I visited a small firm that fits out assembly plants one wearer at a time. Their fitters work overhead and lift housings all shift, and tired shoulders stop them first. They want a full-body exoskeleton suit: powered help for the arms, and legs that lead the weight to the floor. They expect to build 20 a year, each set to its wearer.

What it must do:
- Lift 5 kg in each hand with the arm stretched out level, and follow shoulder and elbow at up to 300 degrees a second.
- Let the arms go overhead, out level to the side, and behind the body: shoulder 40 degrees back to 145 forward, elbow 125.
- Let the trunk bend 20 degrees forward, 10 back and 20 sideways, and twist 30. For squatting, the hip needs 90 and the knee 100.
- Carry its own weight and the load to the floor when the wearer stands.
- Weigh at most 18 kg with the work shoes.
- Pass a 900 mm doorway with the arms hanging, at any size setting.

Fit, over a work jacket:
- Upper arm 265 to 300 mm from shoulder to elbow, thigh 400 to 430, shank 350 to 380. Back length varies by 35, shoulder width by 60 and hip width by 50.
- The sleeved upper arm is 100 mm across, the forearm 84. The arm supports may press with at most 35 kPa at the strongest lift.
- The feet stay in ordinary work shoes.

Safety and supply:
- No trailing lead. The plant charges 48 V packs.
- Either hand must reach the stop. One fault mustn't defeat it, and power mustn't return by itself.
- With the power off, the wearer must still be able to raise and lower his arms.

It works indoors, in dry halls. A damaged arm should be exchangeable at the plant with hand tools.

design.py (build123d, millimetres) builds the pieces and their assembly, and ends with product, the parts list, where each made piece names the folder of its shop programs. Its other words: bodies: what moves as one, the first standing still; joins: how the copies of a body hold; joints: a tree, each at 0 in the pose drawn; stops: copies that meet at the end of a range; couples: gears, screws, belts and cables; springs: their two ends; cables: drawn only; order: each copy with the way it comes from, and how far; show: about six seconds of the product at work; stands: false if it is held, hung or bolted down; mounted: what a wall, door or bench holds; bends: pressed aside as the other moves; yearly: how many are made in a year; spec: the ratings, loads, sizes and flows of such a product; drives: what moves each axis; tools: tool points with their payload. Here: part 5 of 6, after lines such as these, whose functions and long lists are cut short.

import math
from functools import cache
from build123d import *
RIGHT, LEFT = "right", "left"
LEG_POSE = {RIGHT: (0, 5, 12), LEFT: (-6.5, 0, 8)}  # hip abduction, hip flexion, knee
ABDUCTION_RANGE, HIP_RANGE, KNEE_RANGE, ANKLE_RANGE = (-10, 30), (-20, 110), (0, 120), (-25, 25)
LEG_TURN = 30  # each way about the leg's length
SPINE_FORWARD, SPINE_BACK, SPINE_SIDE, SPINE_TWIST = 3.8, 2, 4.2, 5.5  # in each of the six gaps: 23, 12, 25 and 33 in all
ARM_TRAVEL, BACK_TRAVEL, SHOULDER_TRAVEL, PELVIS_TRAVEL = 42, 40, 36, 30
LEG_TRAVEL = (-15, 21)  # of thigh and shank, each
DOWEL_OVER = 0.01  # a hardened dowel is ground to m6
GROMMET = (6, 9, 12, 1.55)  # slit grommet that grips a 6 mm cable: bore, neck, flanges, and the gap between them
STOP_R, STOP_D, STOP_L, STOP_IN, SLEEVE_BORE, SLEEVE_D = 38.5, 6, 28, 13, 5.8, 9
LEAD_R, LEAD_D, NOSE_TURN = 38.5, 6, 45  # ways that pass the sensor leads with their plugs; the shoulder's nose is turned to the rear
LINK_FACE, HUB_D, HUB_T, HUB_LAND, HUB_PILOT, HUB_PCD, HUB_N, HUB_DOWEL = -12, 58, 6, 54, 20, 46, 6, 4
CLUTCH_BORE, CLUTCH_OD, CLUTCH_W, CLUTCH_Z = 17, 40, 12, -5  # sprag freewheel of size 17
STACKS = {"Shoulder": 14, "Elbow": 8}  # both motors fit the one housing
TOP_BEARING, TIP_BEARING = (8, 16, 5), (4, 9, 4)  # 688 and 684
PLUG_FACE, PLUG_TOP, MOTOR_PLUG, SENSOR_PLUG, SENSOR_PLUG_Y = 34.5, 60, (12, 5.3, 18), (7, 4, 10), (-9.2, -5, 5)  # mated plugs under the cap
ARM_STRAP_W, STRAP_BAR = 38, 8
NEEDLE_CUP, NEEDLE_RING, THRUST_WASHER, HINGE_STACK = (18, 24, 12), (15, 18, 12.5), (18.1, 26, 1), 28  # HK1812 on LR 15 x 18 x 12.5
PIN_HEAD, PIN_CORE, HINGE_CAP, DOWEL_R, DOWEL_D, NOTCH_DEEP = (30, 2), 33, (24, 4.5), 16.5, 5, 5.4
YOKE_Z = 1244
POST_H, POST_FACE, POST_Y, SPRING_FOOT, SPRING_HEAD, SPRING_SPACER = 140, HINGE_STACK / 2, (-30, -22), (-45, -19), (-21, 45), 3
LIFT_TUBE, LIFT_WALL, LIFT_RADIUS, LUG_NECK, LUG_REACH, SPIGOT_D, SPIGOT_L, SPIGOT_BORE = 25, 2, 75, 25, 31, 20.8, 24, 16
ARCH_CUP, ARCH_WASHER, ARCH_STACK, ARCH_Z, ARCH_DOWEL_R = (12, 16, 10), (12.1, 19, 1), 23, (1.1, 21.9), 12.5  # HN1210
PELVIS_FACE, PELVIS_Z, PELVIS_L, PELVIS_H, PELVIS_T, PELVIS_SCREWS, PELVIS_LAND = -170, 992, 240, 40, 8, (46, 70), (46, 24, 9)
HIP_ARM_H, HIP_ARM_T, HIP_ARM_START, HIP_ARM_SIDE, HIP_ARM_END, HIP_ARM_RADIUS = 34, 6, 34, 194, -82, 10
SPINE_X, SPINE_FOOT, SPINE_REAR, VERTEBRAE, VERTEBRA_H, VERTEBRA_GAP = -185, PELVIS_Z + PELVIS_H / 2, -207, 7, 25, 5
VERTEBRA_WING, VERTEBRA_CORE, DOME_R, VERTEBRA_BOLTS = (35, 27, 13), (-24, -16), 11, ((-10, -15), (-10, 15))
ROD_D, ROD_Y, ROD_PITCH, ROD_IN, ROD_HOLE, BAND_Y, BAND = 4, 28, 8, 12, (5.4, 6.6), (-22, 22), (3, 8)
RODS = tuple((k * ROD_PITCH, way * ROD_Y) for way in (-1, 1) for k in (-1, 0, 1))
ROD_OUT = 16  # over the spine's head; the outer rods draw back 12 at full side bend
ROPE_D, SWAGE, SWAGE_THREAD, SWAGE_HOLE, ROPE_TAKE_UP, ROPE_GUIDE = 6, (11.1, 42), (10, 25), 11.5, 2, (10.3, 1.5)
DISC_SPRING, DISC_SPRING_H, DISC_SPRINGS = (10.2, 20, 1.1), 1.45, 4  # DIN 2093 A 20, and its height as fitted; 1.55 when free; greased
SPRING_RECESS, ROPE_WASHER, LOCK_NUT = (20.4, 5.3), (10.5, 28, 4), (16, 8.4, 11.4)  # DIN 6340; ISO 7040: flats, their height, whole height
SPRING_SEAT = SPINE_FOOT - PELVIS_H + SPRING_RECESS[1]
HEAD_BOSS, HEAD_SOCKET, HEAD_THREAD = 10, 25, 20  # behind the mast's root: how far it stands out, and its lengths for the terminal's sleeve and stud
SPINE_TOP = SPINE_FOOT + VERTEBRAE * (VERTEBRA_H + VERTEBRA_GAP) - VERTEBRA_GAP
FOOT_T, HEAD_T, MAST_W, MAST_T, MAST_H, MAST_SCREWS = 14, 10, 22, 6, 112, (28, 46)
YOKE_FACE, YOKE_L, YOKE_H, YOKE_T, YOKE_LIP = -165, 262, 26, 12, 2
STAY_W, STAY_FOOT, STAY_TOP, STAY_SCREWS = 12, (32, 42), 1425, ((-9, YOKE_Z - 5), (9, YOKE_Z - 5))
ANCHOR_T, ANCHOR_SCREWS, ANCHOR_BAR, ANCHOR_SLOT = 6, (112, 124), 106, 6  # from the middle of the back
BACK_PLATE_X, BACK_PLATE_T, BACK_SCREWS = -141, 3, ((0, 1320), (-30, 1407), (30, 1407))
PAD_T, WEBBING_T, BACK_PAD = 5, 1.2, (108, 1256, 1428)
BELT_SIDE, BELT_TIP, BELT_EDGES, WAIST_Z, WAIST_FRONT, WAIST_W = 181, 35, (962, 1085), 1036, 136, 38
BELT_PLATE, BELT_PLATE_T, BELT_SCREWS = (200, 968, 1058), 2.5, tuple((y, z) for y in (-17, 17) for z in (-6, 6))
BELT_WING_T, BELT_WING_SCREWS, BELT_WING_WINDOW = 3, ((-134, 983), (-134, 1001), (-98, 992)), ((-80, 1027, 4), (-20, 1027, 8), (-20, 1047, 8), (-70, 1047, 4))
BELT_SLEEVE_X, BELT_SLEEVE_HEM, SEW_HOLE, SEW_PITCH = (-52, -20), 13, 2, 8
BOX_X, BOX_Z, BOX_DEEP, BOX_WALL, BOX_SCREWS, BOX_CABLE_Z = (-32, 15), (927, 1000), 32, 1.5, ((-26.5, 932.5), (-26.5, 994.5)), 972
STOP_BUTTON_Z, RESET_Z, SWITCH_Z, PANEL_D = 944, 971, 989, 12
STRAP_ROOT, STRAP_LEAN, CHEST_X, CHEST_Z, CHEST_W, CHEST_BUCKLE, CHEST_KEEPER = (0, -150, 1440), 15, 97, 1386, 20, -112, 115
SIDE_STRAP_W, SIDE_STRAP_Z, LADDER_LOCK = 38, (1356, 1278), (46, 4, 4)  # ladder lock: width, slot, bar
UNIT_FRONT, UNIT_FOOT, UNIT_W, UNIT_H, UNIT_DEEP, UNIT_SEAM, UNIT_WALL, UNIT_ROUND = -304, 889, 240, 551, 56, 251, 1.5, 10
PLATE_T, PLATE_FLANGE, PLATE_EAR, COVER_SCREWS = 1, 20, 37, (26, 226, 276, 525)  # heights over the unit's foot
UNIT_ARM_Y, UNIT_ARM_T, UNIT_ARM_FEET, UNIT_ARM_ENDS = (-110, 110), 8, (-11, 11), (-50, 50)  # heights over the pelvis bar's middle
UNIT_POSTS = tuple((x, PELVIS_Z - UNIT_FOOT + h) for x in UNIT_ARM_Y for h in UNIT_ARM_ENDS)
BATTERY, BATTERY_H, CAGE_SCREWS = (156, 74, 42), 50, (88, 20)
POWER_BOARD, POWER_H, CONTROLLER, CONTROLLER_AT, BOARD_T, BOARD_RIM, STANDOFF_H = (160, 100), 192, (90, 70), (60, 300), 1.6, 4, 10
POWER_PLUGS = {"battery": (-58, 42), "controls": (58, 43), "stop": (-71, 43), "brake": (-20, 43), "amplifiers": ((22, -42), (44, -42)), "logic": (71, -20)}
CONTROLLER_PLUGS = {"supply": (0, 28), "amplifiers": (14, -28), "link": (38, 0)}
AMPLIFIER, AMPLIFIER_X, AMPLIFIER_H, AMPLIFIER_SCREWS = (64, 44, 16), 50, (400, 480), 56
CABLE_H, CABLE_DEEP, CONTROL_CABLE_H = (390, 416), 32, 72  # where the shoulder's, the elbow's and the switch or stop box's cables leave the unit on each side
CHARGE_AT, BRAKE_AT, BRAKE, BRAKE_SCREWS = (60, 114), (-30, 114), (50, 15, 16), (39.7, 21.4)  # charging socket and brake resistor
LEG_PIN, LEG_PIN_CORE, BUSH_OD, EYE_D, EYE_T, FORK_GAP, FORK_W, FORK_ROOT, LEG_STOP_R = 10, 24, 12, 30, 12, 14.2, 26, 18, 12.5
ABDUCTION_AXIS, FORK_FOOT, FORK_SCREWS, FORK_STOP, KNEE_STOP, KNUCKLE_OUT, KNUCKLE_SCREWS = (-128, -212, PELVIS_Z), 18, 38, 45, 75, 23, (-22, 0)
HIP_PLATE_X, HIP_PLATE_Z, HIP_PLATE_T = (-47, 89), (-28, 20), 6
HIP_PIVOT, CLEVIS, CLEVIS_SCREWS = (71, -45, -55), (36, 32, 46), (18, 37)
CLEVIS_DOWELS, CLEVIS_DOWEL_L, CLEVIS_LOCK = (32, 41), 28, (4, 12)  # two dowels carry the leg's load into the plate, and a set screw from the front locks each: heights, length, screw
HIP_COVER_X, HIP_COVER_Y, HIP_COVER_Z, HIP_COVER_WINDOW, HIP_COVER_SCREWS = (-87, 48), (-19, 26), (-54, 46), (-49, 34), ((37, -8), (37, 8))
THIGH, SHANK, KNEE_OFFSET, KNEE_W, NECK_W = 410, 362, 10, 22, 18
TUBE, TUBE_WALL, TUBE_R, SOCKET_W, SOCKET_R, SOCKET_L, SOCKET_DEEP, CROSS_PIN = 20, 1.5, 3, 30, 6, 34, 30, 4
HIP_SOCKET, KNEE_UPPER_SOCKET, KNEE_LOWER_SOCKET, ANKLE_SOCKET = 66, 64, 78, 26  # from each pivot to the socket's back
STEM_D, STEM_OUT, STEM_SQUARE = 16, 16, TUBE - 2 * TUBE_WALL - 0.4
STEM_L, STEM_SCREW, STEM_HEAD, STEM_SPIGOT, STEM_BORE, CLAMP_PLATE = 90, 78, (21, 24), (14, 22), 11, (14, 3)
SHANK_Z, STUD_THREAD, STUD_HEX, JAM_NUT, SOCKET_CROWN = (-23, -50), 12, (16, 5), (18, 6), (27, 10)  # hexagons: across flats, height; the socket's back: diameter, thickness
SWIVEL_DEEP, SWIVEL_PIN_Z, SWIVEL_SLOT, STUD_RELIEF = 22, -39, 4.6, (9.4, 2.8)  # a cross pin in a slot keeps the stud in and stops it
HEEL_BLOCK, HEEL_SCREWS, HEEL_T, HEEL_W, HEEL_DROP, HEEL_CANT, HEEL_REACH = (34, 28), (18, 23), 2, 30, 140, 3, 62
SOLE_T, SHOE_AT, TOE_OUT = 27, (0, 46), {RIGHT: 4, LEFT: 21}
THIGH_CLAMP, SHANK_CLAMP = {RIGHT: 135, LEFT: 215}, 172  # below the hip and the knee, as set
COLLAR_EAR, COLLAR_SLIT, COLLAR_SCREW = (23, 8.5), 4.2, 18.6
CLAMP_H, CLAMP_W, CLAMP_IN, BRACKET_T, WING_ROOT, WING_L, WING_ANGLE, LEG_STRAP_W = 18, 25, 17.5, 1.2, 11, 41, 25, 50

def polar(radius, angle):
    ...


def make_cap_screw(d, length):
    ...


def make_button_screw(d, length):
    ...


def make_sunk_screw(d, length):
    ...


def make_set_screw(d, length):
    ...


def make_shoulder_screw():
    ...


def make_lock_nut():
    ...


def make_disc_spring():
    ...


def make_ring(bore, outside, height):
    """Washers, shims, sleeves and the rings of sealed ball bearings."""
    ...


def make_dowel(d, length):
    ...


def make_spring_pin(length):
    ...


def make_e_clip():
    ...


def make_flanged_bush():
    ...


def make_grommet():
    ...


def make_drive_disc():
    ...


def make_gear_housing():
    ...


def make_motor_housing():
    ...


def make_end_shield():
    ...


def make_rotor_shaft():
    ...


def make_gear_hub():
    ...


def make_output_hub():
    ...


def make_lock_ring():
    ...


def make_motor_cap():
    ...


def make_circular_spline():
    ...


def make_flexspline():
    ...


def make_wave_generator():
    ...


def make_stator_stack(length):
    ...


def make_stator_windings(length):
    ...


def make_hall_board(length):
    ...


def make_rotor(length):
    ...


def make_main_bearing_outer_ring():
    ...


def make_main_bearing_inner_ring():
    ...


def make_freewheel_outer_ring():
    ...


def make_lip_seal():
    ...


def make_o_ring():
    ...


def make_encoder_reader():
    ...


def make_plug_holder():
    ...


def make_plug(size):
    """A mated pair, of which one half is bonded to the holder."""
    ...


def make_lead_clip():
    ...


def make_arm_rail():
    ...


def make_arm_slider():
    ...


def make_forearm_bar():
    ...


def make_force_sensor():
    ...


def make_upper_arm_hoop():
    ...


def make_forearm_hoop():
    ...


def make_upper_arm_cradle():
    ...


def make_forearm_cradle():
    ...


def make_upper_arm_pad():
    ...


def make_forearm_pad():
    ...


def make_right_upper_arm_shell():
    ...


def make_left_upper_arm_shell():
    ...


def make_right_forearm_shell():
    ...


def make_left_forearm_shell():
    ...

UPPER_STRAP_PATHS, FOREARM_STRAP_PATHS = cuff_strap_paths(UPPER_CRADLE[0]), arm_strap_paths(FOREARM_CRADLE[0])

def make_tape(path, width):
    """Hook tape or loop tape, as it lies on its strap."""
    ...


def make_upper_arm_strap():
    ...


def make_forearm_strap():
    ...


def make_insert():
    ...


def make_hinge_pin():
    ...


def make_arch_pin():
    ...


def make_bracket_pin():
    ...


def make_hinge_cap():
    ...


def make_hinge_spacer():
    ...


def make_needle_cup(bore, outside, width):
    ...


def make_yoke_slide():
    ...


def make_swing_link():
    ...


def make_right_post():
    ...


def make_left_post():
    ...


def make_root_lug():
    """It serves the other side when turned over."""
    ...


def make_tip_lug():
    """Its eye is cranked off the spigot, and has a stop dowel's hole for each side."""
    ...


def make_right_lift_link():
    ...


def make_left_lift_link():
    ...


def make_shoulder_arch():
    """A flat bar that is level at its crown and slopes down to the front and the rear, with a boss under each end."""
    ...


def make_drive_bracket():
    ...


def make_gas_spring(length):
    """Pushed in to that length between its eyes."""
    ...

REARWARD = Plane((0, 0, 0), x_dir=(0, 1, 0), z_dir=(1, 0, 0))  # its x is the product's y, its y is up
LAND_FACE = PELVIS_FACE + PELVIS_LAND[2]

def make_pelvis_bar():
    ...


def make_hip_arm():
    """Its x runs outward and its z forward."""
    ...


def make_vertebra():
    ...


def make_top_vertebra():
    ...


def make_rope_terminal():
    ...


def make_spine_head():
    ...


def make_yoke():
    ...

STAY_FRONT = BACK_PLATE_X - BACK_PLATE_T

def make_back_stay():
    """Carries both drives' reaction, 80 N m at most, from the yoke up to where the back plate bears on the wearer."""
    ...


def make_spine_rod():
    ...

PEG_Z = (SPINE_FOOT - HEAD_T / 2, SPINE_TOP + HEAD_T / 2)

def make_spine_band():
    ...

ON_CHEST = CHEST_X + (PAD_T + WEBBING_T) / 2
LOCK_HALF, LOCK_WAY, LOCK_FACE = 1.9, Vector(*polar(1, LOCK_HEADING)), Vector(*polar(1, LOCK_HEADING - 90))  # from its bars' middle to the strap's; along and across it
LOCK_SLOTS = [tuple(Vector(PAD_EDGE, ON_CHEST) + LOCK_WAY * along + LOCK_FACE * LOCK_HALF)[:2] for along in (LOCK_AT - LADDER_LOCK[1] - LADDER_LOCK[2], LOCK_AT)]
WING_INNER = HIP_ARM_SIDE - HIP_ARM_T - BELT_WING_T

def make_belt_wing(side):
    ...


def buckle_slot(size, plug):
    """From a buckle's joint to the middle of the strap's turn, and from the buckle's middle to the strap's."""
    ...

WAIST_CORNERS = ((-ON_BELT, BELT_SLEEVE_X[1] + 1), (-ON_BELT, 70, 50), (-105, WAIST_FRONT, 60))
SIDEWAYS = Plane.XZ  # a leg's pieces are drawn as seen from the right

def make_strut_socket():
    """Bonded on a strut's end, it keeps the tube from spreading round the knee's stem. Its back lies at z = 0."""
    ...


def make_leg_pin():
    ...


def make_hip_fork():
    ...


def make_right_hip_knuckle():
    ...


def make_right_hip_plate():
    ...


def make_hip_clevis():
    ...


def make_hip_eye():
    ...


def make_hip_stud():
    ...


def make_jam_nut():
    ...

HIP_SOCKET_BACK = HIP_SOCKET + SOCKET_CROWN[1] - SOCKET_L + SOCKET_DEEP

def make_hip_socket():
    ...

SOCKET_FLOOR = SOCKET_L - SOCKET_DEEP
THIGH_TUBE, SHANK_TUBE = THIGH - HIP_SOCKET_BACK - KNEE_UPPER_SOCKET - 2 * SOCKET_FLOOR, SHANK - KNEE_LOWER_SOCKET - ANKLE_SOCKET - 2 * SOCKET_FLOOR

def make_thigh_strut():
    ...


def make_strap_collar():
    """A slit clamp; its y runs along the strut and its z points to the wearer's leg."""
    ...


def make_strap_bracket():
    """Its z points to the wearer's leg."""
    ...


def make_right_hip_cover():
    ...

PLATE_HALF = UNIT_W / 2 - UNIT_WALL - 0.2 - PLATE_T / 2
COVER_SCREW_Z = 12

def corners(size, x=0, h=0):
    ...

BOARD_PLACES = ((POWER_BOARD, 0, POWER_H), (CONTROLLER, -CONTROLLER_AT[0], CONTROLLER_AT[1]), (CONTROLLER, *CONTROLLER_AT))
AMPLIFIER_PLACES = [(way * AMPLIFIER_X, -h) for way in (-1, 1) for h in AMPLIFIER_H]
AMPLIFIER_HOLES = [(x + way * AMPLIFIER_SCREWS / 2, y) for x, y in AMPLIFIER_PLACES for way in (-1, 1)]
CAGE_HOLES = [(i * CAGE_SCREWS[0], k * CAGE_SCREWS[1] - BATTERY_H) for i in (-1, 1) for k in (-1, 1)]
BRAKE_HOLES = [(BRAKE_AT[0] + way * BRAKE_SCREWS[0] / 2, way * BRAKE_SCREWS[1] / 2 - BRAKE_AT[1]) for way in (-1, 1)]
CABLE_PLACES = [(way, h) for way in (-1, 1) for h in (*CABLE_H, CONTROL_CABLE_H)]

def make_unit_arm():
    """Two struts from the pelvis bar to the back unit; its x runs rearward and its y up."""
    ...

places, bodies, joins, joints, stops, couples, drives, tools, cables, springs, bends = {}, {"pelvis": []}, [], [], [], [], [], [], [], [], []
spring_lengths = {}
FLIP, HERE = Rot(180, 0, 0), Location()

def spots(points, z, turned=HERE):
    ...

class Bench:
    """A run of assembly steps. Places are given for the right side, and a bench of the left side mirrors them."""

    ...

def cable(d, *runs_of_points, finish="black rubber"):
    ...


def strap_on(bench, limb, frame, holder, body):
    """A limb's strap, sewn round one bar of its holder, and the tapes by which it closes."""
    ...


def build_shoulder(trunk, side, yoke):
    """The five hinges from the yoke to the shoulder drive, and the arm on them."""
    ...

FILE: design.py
def eye_group(bench, name, piece_frame, hinge, body):
    """A piece with an eye, and the two bushes in it."""
    eye = bench.put(name, piece_frame, body)
    for turned in (HERE, FLIP):
        bench.put("Flanged bush", hinge * turned * Pos(0, 0, EYE_T / 2), body, travel=8, held=(eye, "press"))
    return eye


def pin_leg_hinge(bench, hinge, fork, stop, body):
    bench.put("Leg pin", hinge, body, travel=FORK_W + 5)
    bench.put("Large washer M5", hinge * FLIP * Pos(0, 0, FORK_W / 2), body, travel=6)
    bench.screws("Button", 5, 8, hinge * FLIP, [Pos(0, 0, FORK_W / 2 + 1)], body)
    return bench.put("Stop dowel 5x26", hinge * Pos(*polar(LEG_STOP_R, stop), -FORK_W / 2), body, travel=FORK_W + 5, held=(fork, "press"))


def build_strut(bench, frame, limb, collar_at, body):
    """A strut with its guide socket and its strap. The frame lies on the socket's back, with its z along the strut; the bracket's frame is level."""
    tube = bench.put(f"{limb} strut", frame * Pos(0, 0, SOCKET_FLOOR), body)
    bench.put("Strut socket", frame, body, (0, 0, -1), SOCKET_DEEP + 2, held=(tube, "glue"))
    on_strut, inward = [at * Rot(-90, 0, 0) for at in collar_at]
    collar = bench.fit("Strap collar", on_strut, body)
    bench.step([collar], frame, travel=THIGH_TUBE)
    joins.append([collar, tube, "clamp"])
    bench.screws("Button", 4, 16, on_strut, [Pos(COLLAR_SCREW, 0, -COLLAR_EAR[1]) * FLIP], body)
    bracket = bench.put("Strap bracket", inward, body, travel=12)
    bench.screws("Button", 5, 8, inward, [Pos(0, 0, CLAMP_IN + BRACKET_T)], body)
    bench.put("Cuff pad", inward, body, travel=12, held=(bracket, "glue"))
    strap_on(bench, limb, inward, bracket, body)
    return tube


def stem_in(bench, frame, knee, body):
    """A stem in the knee's fork or eye; the frame lies on the back of the strut's socket."""
    shoulder = frame * Pos(0, 0, -STEM_OUT)
    stem = bench.put("Knee stem", shoulder, body, travel=STEM_SPIGOT[1] + 2)
    bench.put("Stem pin", shoulder * Pos(-KNEE_W / 2, 0, -STEM_SPIGOT[1] / 2) * Rot(0, 90, 0), body, travel=KNEE_W + 2, held=(knee, "press"))
    return stem


def clamp_stem(bench, name, on, moves, frame, way, tube, stem, body):
    at = Pos(-TUBE / 2, 0, STEM_SCREW - STEM_OUT) * Rot(0, -90, 0)
    bench.put("Clamp plate", frame * at, body, travel=5)
    screw, = bench.screws("Button", 6, 16, frame, [at * Pos(0, 0, CLAMP_PLATE[1])], body)
    bench.slide(name, on, moves, frame * Pos(0, 0, STEM_SCREW - STEM_OUT), (0, 0, way), LEG_TRAVEL, tube, stem, (screw, screw), lifted=True)


def cross_pin(bench, frame, z, socket, tube, body):
    """A socket is bonded on its strut, and pinned."""
    joins.append([socket, tube, "glue"])
    bench.put("Spring pin", frame * Pos(-SOCKET_W / 2, 0, z) * Rot(0, 90, 0), body, travel=SOCKET_W + 2, held=(socket, "press"))


def build_belt_wing(leg, side, body):
    """A belt wing on its hip arm; the left one brings the switch box, and the right one the stop box."""
    bench, frame = Bench(f"{side} belt wing"), Pos(0, -WING_INNER if side == RIGHT else WING_INNER + BELT_WING_T) * Plane.XZ.location
    bench.put(f"{side.title()} belt wing", frame, body)
    kind, way = ("Switch box", 1) if side == LEFT else ("Stop box", -1)
    outer = Plane((0, way * (WING_INNER + BELT_WING_T), 0), (1, 0, 0), (0, -way, 0)).location  # on the wing's outer face, with its z inward
    screws = [(x, way * z) for x, z in BOX_SCREWS]
    group = bench.aside(kind.lower())
    box = group.put(kind, outer, body)
    group.put_all("Insert M4x6", outer, spots(screws, 0), body, 8, held=(box, "press"))
    panel = lambda z: outer * Pos(BOX_X[1], way * z, -BOX_DEEP / 2) * Rot(0, 90, 0)
    group.unit(panel(STOP_BUTTON_Z), (("Stop button body", body), ("Stop button head", body)), travel=30)
    from_the_open_side = lambda back: [[-back, 0, 0], [0, -way * BOX_DEEP, 0]]
    group.put("Stop button nut", panel(STOP_BUTTON_Z) * Pos(0, 0, -BOX_WALL) * FLIP, body, path=from_the_open_side(28))
    if side == LEFT:
        for name, z in (("Reset button", RESET_Z), ("Main switch", SWITCH_Z)):
            group.put(name, panel(z), body, travel=20)
            group.put("Panel nut", panel(z) * Pos(0, 0, -BOX_WALL) * FLIP, body, path=from_the_open_side(18))
    group.put("Cable grommet", outer * Pos(BOX_X[0], way * BOX_CABLE_Z, -GROMMET[2] / 2 - 0.1) * Rot(0, -90, 0), body, (1, 0, 0), 14)
    bench.take(group, outer, (0, 0, -1), 10)
    bench.screws("Sunk", 4, 8, outer, spots(screws, BELT_WING_T), body)
    leg.take(bench, HERE, (0, 1, 0), 8)
    leg.screws("Sunk", 4, 8, HERE, [Pos(x, -WING_INNER, z) * Rot(-90, 0, 0) for x, z in BELT_WING_SCREWS], body)


def build_leg(trunk, side, pelvis_bar):
    bench, (abduction, flexion, bend) = Bench(f"{side} leg", side), LEG_POSE[side]
    arm_body, hip_body, neck_body, thigh_body, fork_body, eye_body, shank_body, foot_body = [
        f"{side} {n}" for n in ("hip arm", "hip", "hip eye", "thigh", "knee fork", "knee eye", "shank", "foot")]
    other = LEFT if side == RIGHT else RIGHT
    fixed = Pos(ABDUCTION_AXIS)
    hip = fixed * Rot(-abduction, 0, 0)
    clevis = hip * Pos(HIP_PIVOT)
    thigh = clevis * Rot(0, -flexion, 0)
    knee = thigh * Pos(-KNEE_OFFSET, 0, -THIGH)
    shank = knee * Rot(0, bend, 0)
    ankle = shank * Pos(KNEE_OFFSET, 0, -SHANK)
    foot = ankle * Rot(0, flexion - bend, 0)
    across, along = SIDEWAYS.location, Plane.YZ.location

    hip_arm_frame = Plane((0, 0, PELVIS_Z), (0, -1, 0), (1, 0, 0)).location
    hip_arm = bench.put("Hip arm", hip_arm_frame, arm_body)
    fork = bench.put("Hip fork", fixed, arm_body, (0, -1, 0), 5)
    bench.screws("Sunk", 5, 12, fixed, [Pos(way * FORK_SCREWS / 2, FORK_FOOT + HIP_ARM_T, 0) * Rot(-90, 0, 0) for way in (-1, 1)], arm_body)
    build_belt_wing(bench, side, arm_body)
    group = bench.aside("knuckle")
    knuckle = eye_group(group, "Right hip knuckle", hip, hip * along, hip_body)
    bench.take(group, hip, (0, -1, 0), 32)
    dowel = pin_leg_hinge(bench, fixed * along, fork, FORK_STOP, arm_body)
    bench.hinge(f"{side} hip abduction", arm_body, hip_body, fixed * Rot(0, -90, 0), ABDUCTION_RANGE, abduction, [dowel, knuckle], holds_by="load", lifted=True, after={f"{other} hip abduction": 25})
    bench.put("Right hip cover", fixed, arm_body, (0, -1, 0), 45)
    bench.screws("Button", 4, 8, fixed, [Pos(x, FORK_FOOT - 3, z) * across for x, z in HIP_COVER_SCREWS], arm_body)

    group = bench.aside("hip plate")
    plate = group.put("Right hip plate", hip, hip_body)
    group.put_all("Dowel 5x28", hip, [Pos(HIP_PIVOT[0], -KNUCKLE_OUT, HIP_PIVOT[2] + z) * across for z in CLEVIS_DOWELS], hip_body, 8, held=(plate, "press"))
    fork = group.put("Hip clevis", clevis, hip_body, (0, -1, 0), CLEVIS_DOWEL_L)
    group.screws("Set", *CLEVIS_LOCK, clevis, [Pos(DOWEL_D / 2 + CLEVIS_LOCK[1], 0, z) * Rot(0, 90, 0) for z in CLEVIS_DOWELS], hip_body)
    group.screws("Sunk", 5, 14, hip, [Pos(HIP_PIVOT[0] + way * CLEVIS_SCREWS[0] / 2, -KNUCKLE_OUT, HIP_PIVOT[2] + CLEVIS_SCREWS[1]) * Rot(-90, 0, 0) for way in (-1, 1)], hip_body)
    bench.take(group, hip, (0, -1, 0), 8)
    bench.screws("Sunk", 5, 12, hip, [Pos(x, -KNUCKLE_OUT - HIP_PLATE_T, 0) * across for x in KNUCKLE_SCREWS], hip_body)

    above, below = knee * Pos(KNEE_OFFSET, 0, KNEE_UPPER_SOCKET), shank * Pos(KNEE_OFFSET, 0, -KNEE_LOWER_SOCKET) * FLIP
    group = bench.aside("thigh")
    collar = thigh * Pos(0, 0, -THIGH_CLAMP[side])
    tube = build_strut(group, above, "Thigh", (collar, collar * Rot(0, flexion, 0)), thigh_body)
    top = group.aside("socket")
    stud = top.put("Hip stud", thigh, thigh_body)
    top.put("Jam nut M12", thigh * Pos(0, 0, -HIP_SOCKET), thigh_body, (0, 0, -1), 20)
    socket = top.put("Hip socket", thigh, thigh_body, (0, 0, -1), 14)
    group.take(top, thigh, travel=SOCKET_DEEP + 2)
    cross_pin(group, thigh, -HIP_SOCKET_BACK - SOCKET_FLOOR - SOCKET_DEEP / 2, socket, tube, thigh_body)
    top = group.aside("hip")
    eye = eye_group(top, "Hip eye", thigh, thigh * across, neck_body)
    top.put("Sleeve bush", thigh * Pos(0, 0, SHANK_Z[1] + SWIVEL_DEEP) * FLIP, neck_body, travel=SWIVEL_DEEP + 2, held=(eye, "press"))
    top.put("Flanged bush", thigh * Pos(0, 0, SHANK_Z[1]) * FLIP, neck_body, travel=8, held=(eye, "press"))
    group.take(top, thigh, travel=SWIVEL_DEEP + 2)
    pin = group.put("Swivel pin", thigh * Pos(-LEG_PIN / 2 + 1, 0, SWIVEL_PIN_Z) * Rot(0, 90, 0), thigh_body, travel=16, held=(stud, "press"))
    lowest = group.aside("knee")
    knee_fork = lowest.put("Knee fork", knee, fork_body)
    stem = stem_in(lowest, above, knee_fork, fork_body)
    group.take(lowest, above, (0, 0, -1), STEM_L)
    clamp_stem(group, f"{side} thigh length", thigh_body, fork_body, above, -1, tube, stem, fork_body)
    bench.take(group, clevis, (0, 0, -1), 32)
    dowel = pin_leg_hinge(bench, clevis * across, fork, 90, hip_body)
    apart = {f"{other} hip abduction": 15, f"{side} elbow": 25}
    bench.hinge(f"{side} hip", hip_body, neck_body, clevis * across, HIP_RANGE, flexion, [dowel, eye], holds_by="load", lifted=True, after=apart)
    bench.hinge(f"{side} leg turn", neck_body, thigh_body, thigh * Pos(0, 0, SWIVEL_PIN_Z), (-LEG_TURN, LEG_TURN), 0, [pin, eye], holds_by="load", lifted=True, after=apart)

    group = bench.aside("shank")
    collar = shank * Pos(KNEE_OFFSET, 0, -SHANK_CLAMP)
    tube = build_strut(group, below, "Shank", (collar, collar * Rot(0, flexion - bend, 0)), shank_body)
    lowest = group.aside("ankle")
    ankle_eye = eye_group(lowest, "Ankle eye", ankle, ankle * across, shank_body)
    group.take(lowest, ankle, (0, 0, -1), SOCKET_DEEP + 2)
    cross_pin(group, ankle, ANKLE_SOCKET + SOCKET_FLOOR + SOCKET_DEEP / 2, ankle_eye, tube, shank_body)
    top = group.aside("knee")
    eye = eye_group(top, "Knee eye", shank, shank * across, eye_body)
    stem = stem_in(top, below, eye, eye_body)
    group.take(top, below, (0, 0, -1), STEM_L)
    clamp_stem(group, f"{side} shank length", eye_body, shank_body, below, 1, tube, stem, eye_body)
    bench.take(group, knee, (0, 0, -1), 32)
    dowel = pin_leg_hinge(bench, knee * across, knee_fork, KNEE_STOP, fork_body)
    bench.hinge(f"{side} knee", fork_body, eye_body, knee * Rot(-90, 0, 0), KNEE_RANGE, bend, [dowel, eye], holds_by="load", lifted=True)

    fork = bench.put("Heel fork", foot, foot_body, (0, 0, -1), 32)
    dowel = pin_leg_hinge(bench, foot * across, fork, -90, foot_body)
    bench.put("Heel plate", foot * Rot(0, 0, 90), foot_body, (1, 0, 0), 8)
    bench.screws("Button", 5, 10, foot, [Pos(way * HEEL_SCREWS[0] / 2, FORK_W / 2 + HEEL_T, -HEEL_SCREWS[1]) * Rot(-90, 0, 0) for way in (-1, 1)], foot_body)
    bench.hinge(f"{side} ankle", shank_body, foot_body, ankle * across, ANKLE_RANGE, bend - flexion, [dowel, ankle_eye], holds_by="load", lifted=True)

    heel = (foot * Pos(*SHOE_AT, -HEEL_DROP)).position
    shoe = Pos(heel.X, heel.Y, SOLE_T) * Rot(0, 0, -TOE_OUT[side])
    trunk.steps.append({"group": bench.name, "steps": bench.steps})
    trunk.step(["@" + bench.name], HERE, (1, 0, 0), 12)
    bench.steps = trunk.steps
    clamps = bench.screws("Button", 5, 16, HERE, [Pos(PELVIS_FACE - PELVIS_T, -y, PELVIS_Z) * Rot(0, -90, 0) for y in PELVIS_SCREWS], arm_body)
    bench.slide(f"{side} pelvis width", "pelvis", arm_body, Pos(PELVIS_FACE, -PELVIS_SCREWS[0], PELVIS_Z), (0, -1, 0), PELVIS_TRAVEL, pelvis_bar, hip_arm, clamps)
    bench.step([bench.fit(f"Shoe {part}", shoe, foot_body) for part in ("upper", "sole", "cushion", "tread", "lace")], in_place="opened")


def build_spine(bench):
    bar = bench.put("Pelvis bar", HERE, "pelvis")
    arms = [Plane((PELVIS_FACE - PELVIS_T, y - UNIT_ARM_T / 2, PELVIS_Z), (-1, 0, 0), (0, 1, 0)).location for y in UNIT_ARM_Y]
    bench.put_all("Unit arm", HERE, arms, "pelvis", 5, way=(1, 0, 0))
    bench.screws("Sunk", 4, 14, HERE, [Pos(PELVIS_FACE, y, PELVIS_Z + h) * Rot(0, 90, 0) for y in UNIT_ARM_Y for h in UNIT_ARM_FEET], "pelvis")
    rods = bench.put_all("Spine rod", Pos(SPINE_X, 0, SPINE_FOOT - ROD_IN), [Pos(*p) for p in RODS], "pelvis", ROD_IN + 2, held=(bar, "glue"))  # they slide in the vertebrae
    seat = Pos(SPINE_X, 0, SPRING_SEAT)
    bench.put("Rope terminal", seat * Pos(0, 0, ROPE_TAKE_UP), "pelvis", travel=SWAGE_THREAD[1] + PELVIS_H)
    pitch, reach = VERTEBRA_H + VERTEBRA_GAP, SPINE_TOP - SPINE_FOOT + HEAD_T + ROD_OUT + 5
    names, stack = ["pelvis", *[f"vertebra {k}" for k in range(2, VERTEBRAE)], "spine head"], []
    limits = {"tilt": [-SPINE_BACK, SPINE_FORWARD], "lean": [-SPINE_SIDE, SPINE_SIDE], "turn": [-SPINE_TWIST, SPINE_TWIST]}
    for k, body in enumerate(names):
        at = Pos(SPINE_X, 0, SPINE_FOOT + k * pitch)
        if k < VERTEBRAE - 1:
            stack.append(bench.put("Vertebra", at, body, travel=reach - k * pitch))
        else:
            top = bench.aside("spine head")
            head = top.put("Spine head", HERE, body)
            stack.append(top.put("Top vertebra", at, body, (0, 0, -1), 12))
            bolts = top.screws("Cap", 4, 30, at, spots(VERTEBRA_BOLTS, 4.5, FLIP), body)
            top.put("Rope terminal", at * Pos(0, 0, VERTEBRA_H + HEAD_SOCKET) * FLIP, body, travel=VERTEBRA_H + HEAD_SOCKET + SWAGE_THREAD[1] + 2)
            bench.take(top, at, travel=reach - k * pitch)
        if not k:
            bench.screws("Cap", 4, 30, at, spots(VERTEBRA_BOLTS, VERTEBRA_H - 4.5), body)
            continue
        joints.append({"name": f"spine {k}", "type": "ball", "on": names[k - 1], "moves": body, "at": [SPINE_X, 0, SPINE_FOOT + k * pitch - VERTEBRA_GAP], "axis": [0, 0, 1],
                       "range": limits, "holds_by": "load"})
        stops.extend({"joint": f"spine {k}.{part}", "at": q, "between": stack[-2:]} for part, ends in limits.items() for q in ends)
    for k in range(DISC_SPRINGS):  # each faces the other way
        bench.put("Disc spring", seat * Pos(0, 0, -DISC_SPRING_H * (k + k % 2)) * (HERE if k % 2 else FLIP), "pelvis", (0, 0, -1 if k % 2 else 1), SWAGE_THREAD[1])
    under_springs = seat * Pos(0, 0, -DISC_SPRING_H * DISC_SPRINGS) * FLIP
    bench.put("Rope washer", under_springs, "pelvis", travel=SWAGE_THREAD[1])
    bench.put("Lock nut M10", under_springs * Pos(0, 0, ROPE_WASHER[2]), "pelvis", travel=SWAGE_THREAD[1])
    heights = [SPRING_SEAT + ROPE_TAKE_UP + SWAGE[1], *[SPINE_FOOT + k * pitch + VERTEBRA_H / 2 for k in range(1, VERTEBRAE - 1)], SPINE_TOP + HEAD_SOCKET - SWAGE[1]]
    cable(ROPE_D, *[bench.through(body, HERE, ((SPINE_X, 0, z), (0, 0, 1))) for body, z in zip(names, heights)], finish="zinc steel")
    for z, body in zip(PEG_Z, ("pelvis", "spine head")):
        pegs = bench.put_all("Shoulder screw", Pos(SPINE_REAR, 0, z), [Pos(0, y) * Rot(0, -90, 0) for y in BAND_Y], body, 12)
    for y in BAND_Y:
        band = bench.put("Spine band", Pos(SPINE_REAR - 1, y, PEG_Z[0]) * Rot(0, -90, 0), "pelvis", in_place="opened")
        springs.append({"copy": band, "from": ["pelvis", [SPINE_REAR - 5, y, PEG_Z[0]]], "to": ["spine head", [SPINE_REAR - 5, y, PEG_Z[1]]]})
    bends.extend([rod, copy] for rod, (_, y) in zip(rods, RODS) for copy in (*stack[1:], head, bolts[y > 0], pegs[y > 0]))
    group = bench.aside("yoke")
    yoke = group.put("Yoke", HERE, "yoke")
    stay = group.put("Back stay", HERE, "yoke", (1, 0, 0), 10)
    group.screws("Sunk", 5, 16, HERE, [Pos(STAY_FRONT, *p) * Rot(0, 90, 0) for p in STAY_SCREWS], "yoke")
    bench.take(group, HERE, (1, 0, 0), 8)
    clamps = bench.screws("Button", 5, 16, HERE, [Pos(YOKE_FACE - MAST_T, 0, YOKE_Z + h) * Rot(0, -90, 0) for h in MAST_SCREWS], "yoke")
    bench.slide("back length", "spine head", "yoke", Pos(YOKE_FACE, 0, YOKE_Z), (0, 0, 1), BACK_TRAVEL, head, stay, clamps)
    return bar, yoke


def build_harness(bench):
    forward = Rot(0, 90, 0)
    level = lambda z: Pos(0, 0, z) * REARWARD.location
    turned = lambda z: level(z) * Rot(0, 0, 180)
    vest = bench.aside("vest")
    plate = vest.put("Back plate", HERE, "yoke")
    facings = []
    for side, frame in ((RIGHT, level(SIDE_STRAP_Z[0])), (LEFT, turned(SIDE_STRAP_Z[0]))):
        half = Bench(vest.name, side)
        half.steps = vest.steps
        root = Pos(STRAP_ROOT) * Rot(-STRAP_LEAN, 0, 0)
        facings.append(half.put("Right shoulder facing", root, "yoke", in_place="tied", held=(plate, "sew")))
        for layer in ("pad", "binding"):
            half.put(f"Right shoulder {layer}", root, "yoke", in_place="tied", held=(facings[-1], "sew"))
        group = vest.aside(side + " lock")
        lock = group.put("Ladder lock", frame * Plane(*[(v[0], 0, v[1]) for v in map(tuple, (LOCK_SLOTS[1], LOCK_WAY, LOCK_FACE))]).location, "yoke")
        joins.append([group.put("Lock strap", frame, "yoke", in_place="threaded", held=(facings[-1], "sew")), lock, "sew"])
        vest.take(group, HERE, (1, 0, 0), 20)
        on_yoke = Pos(YOKE_FACE + YOKE_T + ANCHOR_T * (side == RIGHT), 0, YOKE_Z) * Rot(0, 0, 180 * (side == RIGHT)) * REARWARD.location
        anchor = vest.put("Strap anchor", on_yoke, "yoke", (0, 0, 1 if side == RIGHT else -1), 10)
        joins.append([vest.put(f"{side.title()} side strap", frame, "yoke", in_place="threaded", held=(anchor, "tie")), lock, "tie"])
    bench.take(vest, HERE, (1, 0, 0), 10)
    bench.screws("Sunk", 4, 8, HERE, [Pos(BACK_PLATE_X, *p) * forward for p in BACK_SCREWS], "yoke")
    bench.screws("Button", 5, 12, HERE, [Pos(YOKE_FACE + YOKE_T + ANCHOR_T, way * y, YOKE_Z) * forward for y in ANCHOR_SCREWS for way in (-1, 1)], "yoke")
    bench.put("Back pad", Pos(BACK_PLATE_X, 0, BACK_PAD[1]) * REARWARD.location, "yoke", travel=12, held=(plate, "glue"))

    group = bench.aside("belt")
    stiffener = group.put("Belt plate", HERE, "pelvis")
    belt = group.put("Belt facing", level(WAIST_Z), "pelvis", in_place="opened", held=(stiffener, "sew"))
    pad = group.put("Belt pad", level(WAIST_Z), "pelvis", in_place="opened", held=(belt, "sew"))
    group.put("Belt binding", level(WAIST_Z), "pelvis", in_place="tied", held=(belt, "sew"))
    bench.take(group, HERE, (1, 0, 0), 10)
    bench.screws("Sunk", 4, 10, HERE, [Pos(LAND_FACE + BELT_PLATE_T, y, PELVIS_Z + h) * forward for y, h in BELT_SCREWS], "pelvis")
    # A sleeve is stitched to the belt round each wing, and bonded to the wing so that it can't creep off. When the frame is set wider, the belt's soft sides go out with the wings.
    for side, way in ((RIGHT, -1), (LEFT, 1)):
        on_wing = Plane((sum(BELT_SLEEVE_X) / 2, 0, 0), (0, 0, 1), (0, way, 0)).location
        bench.put("Belt sleeve", on_wing, f"{side} hip arm", in_place="tied", held=(f"{side.title()} belt wing-1", "glue"))
    (x0, z0, _), (x1, z1, _) = WAIST_CORNERS[1:]
    on_slant = Pos((x0 + x1) / 2, 0, (z0 + z1) / 2) * Rot(0, -math.degrees(math.atan2(z1 - z0, x1 - x0)), 0)
    for kind, size, z, body, buckle, keeper, ends in (
            ("Waist", WAIST_W, WAIST_Z, "pelvis", Pos(0, 0, WAIST_FRONT) * Rot(0, 0, 180), on_slant, (("Waist strap", turned, belt), ("Waist pull strap", level, belt))),
            ("Chest", CHEST_W, CHEST_Z, "yoke", Pos(CHEST_BUCKLE, 0, ON_CHEST), Pos(CHEST_KEEPER, 0, ON_CHEST), (("Short chest strap", level, facings[0]), ("Long chest strap", turned, facings[1])))):
        group = bench.aside(kind.lower() + " belt")
        halves = group.unit(level(z) * buckle * Pos(0, 0, buckle_slot(size, True)[1]), [(f"{kind} buckle {part}", body) for part in ("socket", "plug")])
        for half, (name, frame, anchor) in zip(halves, ends):
            strap = group.put(name, frame(z), body, in_place="threaded", held=(anchor, "sew"))
            joins.append([strap, half, "tie" if "plug" in half else "sew"])  # the plug's bars grip its strap wherever it is pulled to
        group.put(f"{kind} keeper", level(z) * keeper, body, along=strap, held=(strap, "sew"))
        bench.take(group, HERE, (1, 0, 0), 100)
    bends.append(["Thigh strap-2", "Waist buckle socket-1"])  # with the left knee raised high
    return pad


UNIT = Plane((UNIT_FRONT, 0, UNIT_FOOT), (0, 1, 0), (-1, 0, 0)).location
# Free loops, on the right side: body, point, direction. Each is longer than the way that it has to go with the arm overhead, the spine at its stops and every size let out.
ARM_CABLE_LOOPS = ((("pelvis", (-378, -160, 1294), (-1, 0.1, 0.5)), ("pelvis", (-456, -130, 1358), (0, 0.2, 1)), ("pelvis", (-352, -132, 1422), (1, -0.4, 0)),
                    ("yoke", (-256, -196, 1362), (0.6, -0.4, -0.8)), ("yoke", (-172, -252, 1276), (1, -0.6, 0))),
                   (("pelvis", (-382, -156, 1306), (-1, 0.2, 0.3)), ("pelvis", (-470, -118, 1362), (0, 0.2, 1)), ("pelvis", (-362, -126, 1428), (1, -0.3, 0)),
                    ("yoke", (-254, -186, 1366), (0.6, -0.4, -0.8)), ("yoke", (-168, -240, 1284), (1, -0.6, 0))))
CONTROL_CABLE_LOOP = (("pelvis", (-290, -166, 935), (1, 0, -0.6)), ("pelvis", (-190, -168, 915), (1, 0, 0)), ("right hip arm", (-90, -176, 950), (1, -0.2, 0.6)), ("right hip arm", (-64, -190, 968), (1, -0.5, 0.4)))


def build_back_unit(bench, arm_cables):
    posts = [(x, -h) for x, h in UNIT_POSTS]
    group = bench.aside("back unit")
    plate = group.put("Board plate", UNIT, "pelvis")
    holes = [c for place in BOARD_PLACES for c in corners(*place)]
    group.put_all("Board standoff", UNIT, spots(holes, 0), "pelvis", STANDOFF_H + 2, (plate, "press"), (0, 0, -1))
    group.put_all("Clinch nut", UNIT, spots(AMPLIFIER_HOLES + CAGE_HOLES + BRAKE_HOLES, 0, FLIP), "pelvis", 4, (plate, "press"))
    for way in (-1, 1):
        group.put_all("Clinch nut", UNIT, [Pos(way * (PLATE_HALF - PLATE_T / 2), -h, COVER_SCREW_Z) * Rot(0, -way * 90, 0) for h in COVER_SCREWS], "pelvis", 4, (plate, "press"))
    for name, (_, x, h) in zip(("Power board", "Arm controller", "Arm controller"), BOARD_PLACES):
        group.put(name, UNIT * Pos(x, -h, STANDOFF_H), "pelvis", travel=10)
    group.screws("Button", 3, 6, UNIT, spots(holes, STANDOFF_H + BOARD_T), "pelvis")
    group.put_all("Amplifier", UNIT, spots(AMPLIFIER_PLACES, PLATE_T), "pelvis", 10)
    group.screws("Button", 3, 6, UNIT, spots(AMPLIFIER_HOLES, PLATE_T + 3), "pelvis")
    group.put("Brake resistor", UNIT * Pos(BRAKE_AT[0], -BRAKE_AT[1], PLATE_T), "pelvis", travel=10)
    group.screws("Button", 3, 6, UNIT, spots(BRAKE_HOLES, PLATE_T + 2), "pelvis")
    bench.take(group, UNIT, travel=10)
    bench.screws("Button", 4, 10, UNIT, spots(posts, PLATE_T), "pelvis")
    for name in ("Battery", "Battery cage"):
        bench.put(name, UNIT * Pos(0, -BATTERY_H, PLATE_T), "pelvis", travel=BATTERY[2] + 5)
    bench.screws("Button", 3, 6, UNIT, spots(CAGE_HOLES, PLATE_T + 3), "pelvis")

    for way, h in CABLE_PLACES:  # the cables are laid in complete with their plugs
        bench.put("Cable grommet", UNIT * Pos(way * (PLATE_HALF + PLATE_T / 2), -h, CABLE_DEEP) * Rot(0, way * 90, 0), "pelvis", (-way, 0, 0), 14)
    group = bench.aside("lower cover")
    group.put("Lower back cover", UNIT, "pelvis")
    socket = UNIT * Pos(CHARGE_AT[0], -CHARGE_AT[1], UNIT_DEEP)
    group.put("Charging socket", socket, "pelvis", travel=20)
    group.put("Panel nut", socket * Pos(0, 0, -UNIT_WALL) * FLIP, "pelvis", travel=18)
    bench.take(group, UNIT, travel=UNIT_DEEP)
    bench.put("Upper back cover", UNIT, "pelvis", travel=UNIT_DEEP)
    inside = lambda *stations: bench.through("pelvis", UNIT, *stations)
    out, back, up, down = (0, 0, 1), (0, 0, -1), (0, -1, 0), (0, 1, 0)
    plugs, sockets = PLATE_T + AMPLIFIER[2], STANDOFF_H + BOARD_T + 10
    on_power = lambda at, way=1: (way * at[0], at[1] - POWER_H, sockets)
    on_controller = lambda at, way, outward=1: (way * (CONTROLLER_AT[0] + outward * at[0]), at[1] - CONTROLLER_AT[1], sockets)
    leaving = lambda way, h: inside(*[((way * (UNIT_W / 2 + d), -h, CABLE_DEEP), (way, 0, 0)) for d in (-6, 6)])
    for side, way in ((RIGHT, -1), (LEFT, 1)):
        bench.screws("Button", 3, 5, UNIT, [Pos(way * UNIT_W / 2, -h, COVER_SCREW_Z) * Rot(0, way * 90, 0) for h in COVER_SCREWS], "pelvis")
        x = way * AMPLIFIER_X
        for k, (h, amplifier, end) in enumerate(zip(CABLE_H, AMPLIFIER_H, arm_cables[side])):
            plug = -amplifier + (-17.5, 17.5)[k]
            cable(6, inside(((x, plug, plugs), (way, (-h - plug) / 30, 0.6))), leaving(way, h), *[Bench(side, side).through(body, HERE, station) for body, *station in ARM_CABLE_LOOPS[k]], end)
            supply, bus = -amplifier - (-17.5, 17.5)[k], on_controller(CONTROLLER_PLUGS["amplifiers"], way, 2 * k - 1)
            cable(4, inside((on_power(POWER_PLUGS["amplifiers"][k], way), out), ((way * (6 + 6 * k), -290, 42), up), ((x - way * 18, supply + 30, 39), (way * 0.4, -1, 0)),
                            ((x - way * 8, supply, plugs), back)))
            cable(3, inside((bus, out), ((x + way * 10, (supply + bus[1]) / 2, 35 + 10 * k), up), ((x + way * 10, supply, plugs), back)))
        cable(3, inside((on_power(POWER_PLUGS["logic"], way), out), ((way * 66, -243, 42), up), (on_controller(CONTROLLER_PLUGS["supply"], way), back)))
    cable(3, inside((on_controller(CONTROLLER_PLUGS["link"], -1, -1), out), ((0, -CONTROLLER_AT[1], 34), (1, 0, 0)), (on_controller(CONTROLLER_PLUGS["link"], 1, -1), back)))
    cable(5, inside(((-58, -BATTERY_H - BATTERY[1] / 2, 26), up), ((-58, -124, 42), (0, -1, 0.2)), (on_power(POWER_PLUGS["battery"]), back)))
    cable(3, inside(((BRAKE_AT[0] + BRAKE[0] / 2, -BRAKE_AT[1], 9), (1, 0, 0)), ((10, -120, 26), (0, -0.4, 1)), ((-6, -138, 39), (-1, -1, 0)), (on_power(POWER_PLUGS["brake"]), back)))
    cable(3, inside(((CHARGE_AT[0], -CHARGE_AT[1], UNIT_DEEP - 18), back), ((CHARGE_AT[0], -BATTERY_H - BATTERY[1] / 2, 22), down)))
    box = Pos(BOX_X[0], -WING_INNER - BELT_WING_T - GROMMET[2] / 2 - 0.1, BOX_CABLE_Z)  # given for the right side, like the loop
    length, middle = BOX_X[1] - BOX_X[0], BOX_DEEP / 2 - GROMMET[2] / 2
    to_stop = inside((on_power(POWER_PLUGS["stop"]), (-0.1, 0.3, 1)), ((-76, -126, 45), (-0.5, 1, 0)), ((-88, -96, 38), (-0.3, 1, -0.2)))
    to_switches = inside((on_power(POWER_PLUGS["controls"]), (0.1, 0.3, 1)), ((74, -126, 45), (0.5, 1, 0)), ((88, -96, 38), (0.3, 1, -0.2)))
    buttons = ((STOP_BUTTON_Z, 28, (1, 0, -1)), (RESET_Z, 18, (1, 0, 0)), (SWITCH_Z, 18, (1, 0, 0.3)))
    for side, way, start, ends in ((RIGHT, -1, to_stop, buttons[:1]), (LEFT, 1, to_switches, buttons)):
        half, hip = Bench(side, side), f"{side} hip arm"
        cable(6, start, leaving(way, CONTROL_CABLE_H), *[half.through(body.replace(RIGHT, side), HERE, station) for body, *station in CONTROL_CABLE_LOOP],
              half.through(hip, box, ((-6, 0, 0), (1, 0, 0)), ((4, 0, 0), (1, 0, 0))))
        for z, behind, heading in ends:  # its cores, to the buttons' tabs and back
            for tab in (-1, 1):
                cable(1.6, half.through(hip, box, ((4, -tab, 0), (1, -0.2, 0)), ((length - behind, -middle - 2 * tab, z - BOX_CABLE_Z), heading)))


suit = Bench("suit")
pelvis_bar, yoke = build_spine(suit)
arm_cables = {side: build_shoulder(suit, side, yoke) for side in (RIGHT, LEFT)}
for side in (RIGHT, LEFT):
    build_leg(suit, side, pelvis_bar)
belt_pad = build_harness(suit)
build_back_unit(suit, arm_cables)

if __name__ == "__main__":
    assembly = Compound(children=[
        *[at * make_pelvis_bar() for at in places["Pelvis bar"]],  # Pelvis bar
        *[at * make_unit_arm() for at in places["Unit arm"]],  # Unit arm
        *[at * make_sunk_screw(4, 14) for at in places["Sunk screw M4x14"]],  # Sunk screw M4x14
        *[at * make_spine_rod() for at in places["Spine rod"]],  # Spine rod
        *[at * make_rope_terminal() for at in places["Rope terminal"]],  # Rope terminal
        *[at * make_vertebra() for at in places["Vertebra"]],  # Vertebra
        *[at * make_cap_screw(4, 30) for at in places["Cap screw M4x30"]],  # Cap screw M4x30
        *[at * make_spine_head() for at in places["Spine head"]],  # Spine head
        *[at * make_top_vertebra() for at in places["Top vertebra"]],  # Top vertebra
        *[at * make_disc_spring() for at in places["Disc spring"]],  # Disc spring
        *[at * make_ring(*ROPE_WASHER) for at in places["Rope washer"]],  # Rope washer
        *[at * make_lock_nut() for at in places["Lock nut M10"]],  # Lock nut M10
        *[at * make_shoulder_screw() for at in places["Shoulder screw"]],  # Shoulder screw
        *[at * make_spine_band() for at in places["Spine band"]],  # Spine band
        *[at * make_yoke() for at in places["Yoke"]],  # Yoke
        *[at * make_back_stay() for at in places["Back stay"]],  # Back stay
        *[at * make_sunk_screw(5, 16) for at in places["Sunk screw M5x16"]],  # Sunk screw M5x16
        *[at * make_button_screw(5, 16) for at in places["Button screw M5x16"]],  # Button screw M5x16
        *[at * make_button_screw(5, 20) for at in places["Button screw M5x20"]],  # Button screw M5x20
        *[at * make_yoke_slide() for at in places["Yoke slide"]],  # Yoke slide
        *[at * make_needle_cup(*NEEDLE_CUP) for at in places["Hinge bearing outer ring"]],  # Hinge bearing outer ring
        *[at * make_ring(*NEEDLE_RING) for at in places["Hinge bearing inner ring"]],  # Hinge bearing inner ring
        *[at * make_hinge_spacer() for at in places["Hinge spacer"]],  # Hinge spacer
        *[at * make_ring(*THRUST_WASHER) for at in places["Thrust washer"]],  # Thrust washer
        *[at * make_swing_link() for at in places["Swing link"]],  # Swing link
        *[at * make_dowel(5 + DOWEL_OVER, 14) for at in places["Stop dowel 5x14"]],  # Stop dowel 5x14
        *[at * make_hinge_pin() for at in places["Hinge pin"]],  # Hinge pin
        *[at * make_hinge_cap() for at in places["Hinge cap"]],  # Hinge cap
        *[at * make_sunk_screw(6, 16) for at in places["Sunk screw M6x16"]],  # Sunk screw M6x16
        *[at * make_right_post() for at in places["Right post"]],  # Right post
        *[at * make_right_lift_link() for at in places["Right lift link"]],  # Right lift link
        *[at * make_root_lug() for at in places["Root lug"]],  # Root lug
        *[at * make_tip_lug() for at in places["Tip lug"]],  # Tip lug
        *[at * make_spring_pin(SPIGOT_L) for at in places["Lug pin"]],  # Lug pin
        *[at * make_shoulder_arch() for at in places["Shoulder arch"]],  # Shoulder arch
        *[at * make_needle_cup(*ARCH_CUP) for at in places["Arch bearing"]],  # Arch bearing
        *[at * make_ring(*ARCH_WASHER) for at in places["Arch washer"]],  # Arch washer
        *[at * make_arch_pin() for at in places["Arch pin"]],  # Arch pin
        *[at * make_ring(6.4, 18, 1.6) for at in places["Large washer M6"]],  # Large washer M6
        *[at * make_button_screw(6, 12) for at in places["Button screw M6x12"]],  # Button screw M6x12
        *[at * make_sunk_screw(6, 50) for at in places["Sunk screw M6x50"]],  # Sunk screw M6x50
        *[at * make_rotor_shaft() for at in places["Rotor shaft"]],  # Rotor shaft
        *[at * make_rotor(STACKS["Shoulder"]) for at in places["Shoulder motor rotor"]],  # Shoulder motor rotor
        *[at * make_wave_generator() for at in places["Wave generator"]],  # Wave generator
        *[at * make_e_clip() for at in places["Rotor clip"]],  # Rotor clip
        *[at * make_set_screw(3, 5) for at in places["Set screw M3x5"]],  # Set screw M3x5
        *[at * make_ring(TOP_BEARING[0], 10.6, TOP_BEARING[2]) for at in places["Rotor bearing inner ring"]],  # Rotor bearing inner ring
        *[at * make_ring(10.7, *TOP_BEARING[1:]) for at in places["Rotor bearing outer ring"]],  # Rotor bearing outer ring
        *[at * make_ring(TIP_BEARING[0], 5.6, TIP_BEARING[2]) for at in places["Tip bearing inner ring"]],  # Tip bearing inner ring
        *[at * make_ring(5.7, *TIP_BEARING[1:]) for at in places["Tip bearing outer ring"]],  # Tip bearing outer ring
        *[at * make_motor_housing() for at in places["Motor housing"]],  # Motor housing
        *[at * make_ring(3, 4.9, 5) for at in places["Motor lead grommet"]],  # Motor lead grommet
        *[at * make_stator_stack(STACKS["Shoulder"]) for at in places["Shoulder motor stator"]],  # Shoulder motor stator
        *[at * make_stator_windings(STACKS["Shoulder"]) for at in places["Shoulder motor windings"]],  # Shoulder motor windings
        *[at * make_hall_board(STACKS["Shoulder"]) for at in places["Shoulder motor Hall board"]],  # Shoulder motor Hall board
        *[at * make_end_shield() for at in places["End shield"]],  # End shield
        *[at * make_sunk_screw(2.5, 8) for at in places["Sunk screw M2.5x8"]],  # Sunk screw M2.5x8
        *[at * make_circular_spline() for at in places["Circular spline"]],  # Circular spline
        *[at * make_gear_housing() for at in places["Gear housing"]],  # Gear housing
        *[at * make_cap_screw(3, 16) for at in places["Cap screw M3x16"]],  # Cap screw M3x16
        *[at * make_o_ring() for at in places["Gear O-ring"]],  # Gear O-ring
        *[at * make_output_hub() for at in places["Output hub"]],  # Output hub
        *[at * make_ring(HUB_D, HUB_D + 6, 5) for at in places["Encoder ring"]],  # Encoder ring
        *[at * make_dowel(4, 12) for at in places["Dowel 4x12"]],  # Dowel 4x12
        *[at * make_gear_hub() for at in places["Gear hub"]],  # Gear hub
        *[at * make_ring(CLUTCH_BORE, 24, CLUTCH_W) for at in places["Freewheel inner ring"]],  # Freewheel inner ring
        *[at * make_freewheel_outer_ring() for at in places["Freewheel outer ring"]],  # Freewheel outer ring
        *[at * make_flexspline() for at in places["Flexspline"]],  # Flexspline
        *[at * make_cap_screw(5, 10) for at in places["Cap screw M5x10"]],  # Cap screw M5x10
        *[at * make_drive_disc() for at in places["Drive disc"]],  # Drive disc
        *[at * make_main_bearing_outer_ring() for at in places["Output bearing outer ring"]],  # Output bearing outer ring
        *[at * make_main_bearing_inner_ring() for at in places["Output bearing inner ring"]],  # Output bearing inner ring
        *[at * make_lip_seal() for at in places["Output seal"]],  # Output seal
        *[at * make_lock_ring() for at in places["Lock ring"]],  # Lock ring
        *[at * make_encoder_reader() for at in places["Encoder reader"]],  # Encoder reader
        *[at * make_sunk_screw(2.5, 10) for at in places["Sunk screw M2.5x10"]],  # Sunk screw M2.5x10
        *[at * make_dowel(STOP_D + DOWEL_OVER, STOP_L) for at in places["Stop dowel 6x28"]],  # Stop dowel 6x28
        *[at * make_ring(SLEEVE_BORE, SLEEVE_D, 9) for at in places["Stop sleeve"]],  # Stop sleeve
        *[at * make_dowel(5, 12) for at in places["Dowel 5x12"]],  # Dowel 5x12
        *[at * make_cap_screw(3, 8) for at in places["Cap screw M3x8"]],  # Cap screw M3x8
        *[at * make_plug_holder() for at in places["Plug holder"]],  # Plug holder
        *[at * make_plug(MOTOR_PLUG) for at in places["Motor plug"]],  # Motor plug
        *[at * make_plug(SENSOR_PLUG) for at in places["Sensor plug"]],  # Sensor plug
        *[at * make_ring(4.2, LEAD_D - 0.1, 29) for at in places["Sensor lead grommet"]],  # Sensor lead grommet
        *[at * make_motor_cap() for at in places["Motor cap"]],  # Motor cap
        *[at * make_grommet() for at in places["Cable grommet"]],  # Cable grommet
        *[at * make_arm_rail() for at in places["Arm rail"]],  # Arm rail
        *[at * make_force_sensor() for at in places["Force sensor"]],  # Force sensor
        *[at * make_upper_arm_hoop() for at in places["Upper arm hoop"]],  # Upper arm hoop
        *[at * make_upper_arm_cradle() for at in places["Upper arm cradle"]],  # Upper arm cradle
        *[at * make_upper_arm_pad() for at in places["Upper arm pad"]],  # Upper arm pad
        *[at * make_right_upper_arm_shell() for at in places["Right upper arm shell"]],  # Right upper arm shell
        *[at * make_sunk_screw(3, 8) for at in places["Sunk screw M3x8"]],  # Sunk screw M3x8
        *[at * make_rotor(STACKS["Elbow"]) for at in places["Elbow motor rotor"]],  # Elbow motor rotor
        *[at * make_stator_stack(STACKS["Elbow"]) for at in places["Elbow motor stator"]],  # Elbow motor stator
        *[at * make_stator_windings(STACKS["Elbow"]) for at in places["Elbow motor windings"]],  # Elbow motor windings
        *[at * make_hall_board(STACKS["Elbow"]) for at in places["Elbow motor Hall board"]],  # Elbow motor Hall board
        *[at * make_arm_slider() for at in places["Arm slider"]],  # Arm slider
        *[at * make_sunk_screw(5, 12) for at in places["Sunk screw M5x12"]],  # Sunk screw M5x12
        *[at * make_forearm_bar() for at in places["Forearm bar"]],  # Forearm bar
        *[at * make_forearm_hoop() for at in places["Forearm hoop"]],  # Forearm hoop
        *[at * make_forearm_cradle() for at in places["Forearm cradle"]],  # Forearm cradle
        *[at * make_forearm_pad() for at in places["Forearm pad"]],  # Forearm pad
        *[at * make_lead_clip() for at in places["Lead clip"]],  # Lead clip
        *[at * make_sunk_screw(4, 12) for at in places["Sunk screw M4x12"]],  # Sunk screw M4x12
        *[at * make_right_forearm_shell() for at in places["Right forearm shell"]],  # Right forearm shell
        *[at * make_sunk_screw(3, 6) for at in places["Sunk screw M3x6"]],  # Sunk screw M3x6
        *[at * make_button_screw(5, 12) for at in places["Button screw M5x12"]],  # Button screw M5x12
        *[at * make_insert() for at in places["Insert M4x6"]],  # Insert M4x6
        *[at * make_button_screw(4, 8) for at in places["Button screw M4x8"]],  # Button screw M4x8
        *[at * make_upper_arm_strap() for at in places["Upper arm strap"]],  # Upper arm strap
        *[at * make_tape(UPPER_STRAP_PATHS[1], ARM_STRAP_W) for at in places["Upper arm loop tape"]],  # Upper arm loop tape
        *[at * make_tape(UPPER_STRAP_PATHS[2], ARM_STRAP_W) for at in places["Upper arm hook tape"]],  # Upper arm hook tape
        *[at * make_forearm_strap() for at in places["Forearm strap"]],  # Forearm strap
        *[at * make_tape(FOREARM_STRAP_PATHS[1], ARM_STRAP_W) for at in places["Forearm loop tape"]],  # Forearm loop tape
        *[at * make_tape(FOREARM_STRAP_PATHS[2], ARM_STRAP_W) for at in places["Forearm hook tape"]],  # Forearm hook tape
        *[at * make_drive_bracket() for at in places["Drive bracket"]],  # Drive bracket
        *[at * make_bracket_pin() for at in places["Bracket pin"]],  # Bracket pin
        *[at * make_ring(6.2, 10, SPRING_SPACER) for at in places["Spring spacer"]],  # Spring spacer
        *[at * make_gas_spring(spring_lengths[RIGHT]) for at in places["Right gas spring"]],  # Right gas spring
        *[at * make_left_post() for at in places["Left post"]],  # Left post
        *[at * make_left_lift_link() for at in places["Left lift link"]],  # Left lift link
        *[at * make_left_upper_arm_shell() for at in places["Left upper arm shell"]],  # Left upper arm shell
        *[at * make_left_forearm_shell() for at in places["Left forearm shell"]],  # Left forearm shell
        *[at * make_gas_spring(spring_lengths[LEFT]) for at in places["Left gas spring"]],  # Left gas spring
        *[at * make_hip_arm() for at in places["Hip arm"]],  # Hip arm
        *[at * make_hip_fork() for at in places["Hip fork"]],  # Hip fork
        *[at * make_belt_wing(RIGHT) for at in places["Right belt wing"]],  # Right belt wing
        *[at * make_sunk_screw(4, 8) for at in places["Sunk screw M4x8"]],  # Sunk screw M4x8
        *[at * make_right_hip_knuckle() for at in places["Right hip knuckle"]],  # Right hip knuckle
        *[at * make_flanged_bush() for at in places["Flanged bush"]],  # Flanged bush
        *[at * make_leg_pin() for at in places["Leg pin"]],  # Leg pin
        *[at * make_ring(5.3, 15, 1) for at in places["Large washer M5"]],  # Large washer M5
        *[at * make_button_screw(5, 8) for at in places["Button screw M5x8"]],  # Button screw M5x8
        *[at * make_dowel(5 + DOWEL_OVER, 26) for at in places["Stop dowel 5x26"]],  # Stop dowel 5x26
        *[at * make_right_hip_cover() for at in places["Right hip cover"]],  # Right hip cover
        *[at * make_right_hip_plate() for at in places["Right hip plate"]],  # Right hip plate
        *[at * make_hip_clevis() for at in places["Hip clevis"]],  # Hip clevis
        *[at * make_sunk_screw(5, 14) for at in places["Sunk screw M5x14"]],  # Sunk screw M5x14
        *[at * make_hip_eye() for at in places["Hip eye"]],  # Hip eye
        *[at * make_hip_stud() for at in places["Hip stud"]],  # Hip stud
        *[at * make_jam_nut() for at in places["Jam nut M12"]],  # Jam nut M12
        *[at * make_hip_socket() for at in places["Hip socket"]],  # Hip socket
        *[at * make_ring(LEG_PIN, BUSH_OD, 6) for at in places["Sleeve bush"]],  # Sleeve bush
        *[at * make_spring_pin(12) for at in places["Swivel pin"]],  # Swivel pin
        *[at * make_dowel(5, CLEVIS_DOWEL_L) for at in places["Dowel 5x28"]],  # Dowel 5x28
        *[at * make_set_screw(*CLEVIS_LOCK) for at in places["Set screw M4x12"]],  # Set screw M4x12
        *[at * make_thigh_strut() for at in places["Thigh strut"]],  # Thigh strut
        *[at * make_strut_socket() for at in places["Strut socket"]],  # Strut socket
        *[at * make_spring_pin(SOCKET_W) for at in places["Spring pin"]],  # Spring pin
        *[at * make_strap_collar() for at in places["Strap collar"]],  # Strap collar
        *[at * make_button_screw(4, 16) for at in places["Button screw M4x16"]],  # Button screw M4x16
        *[at * make_strap_bracket() for at in places["Strap bracket"]],  # Strap bracket
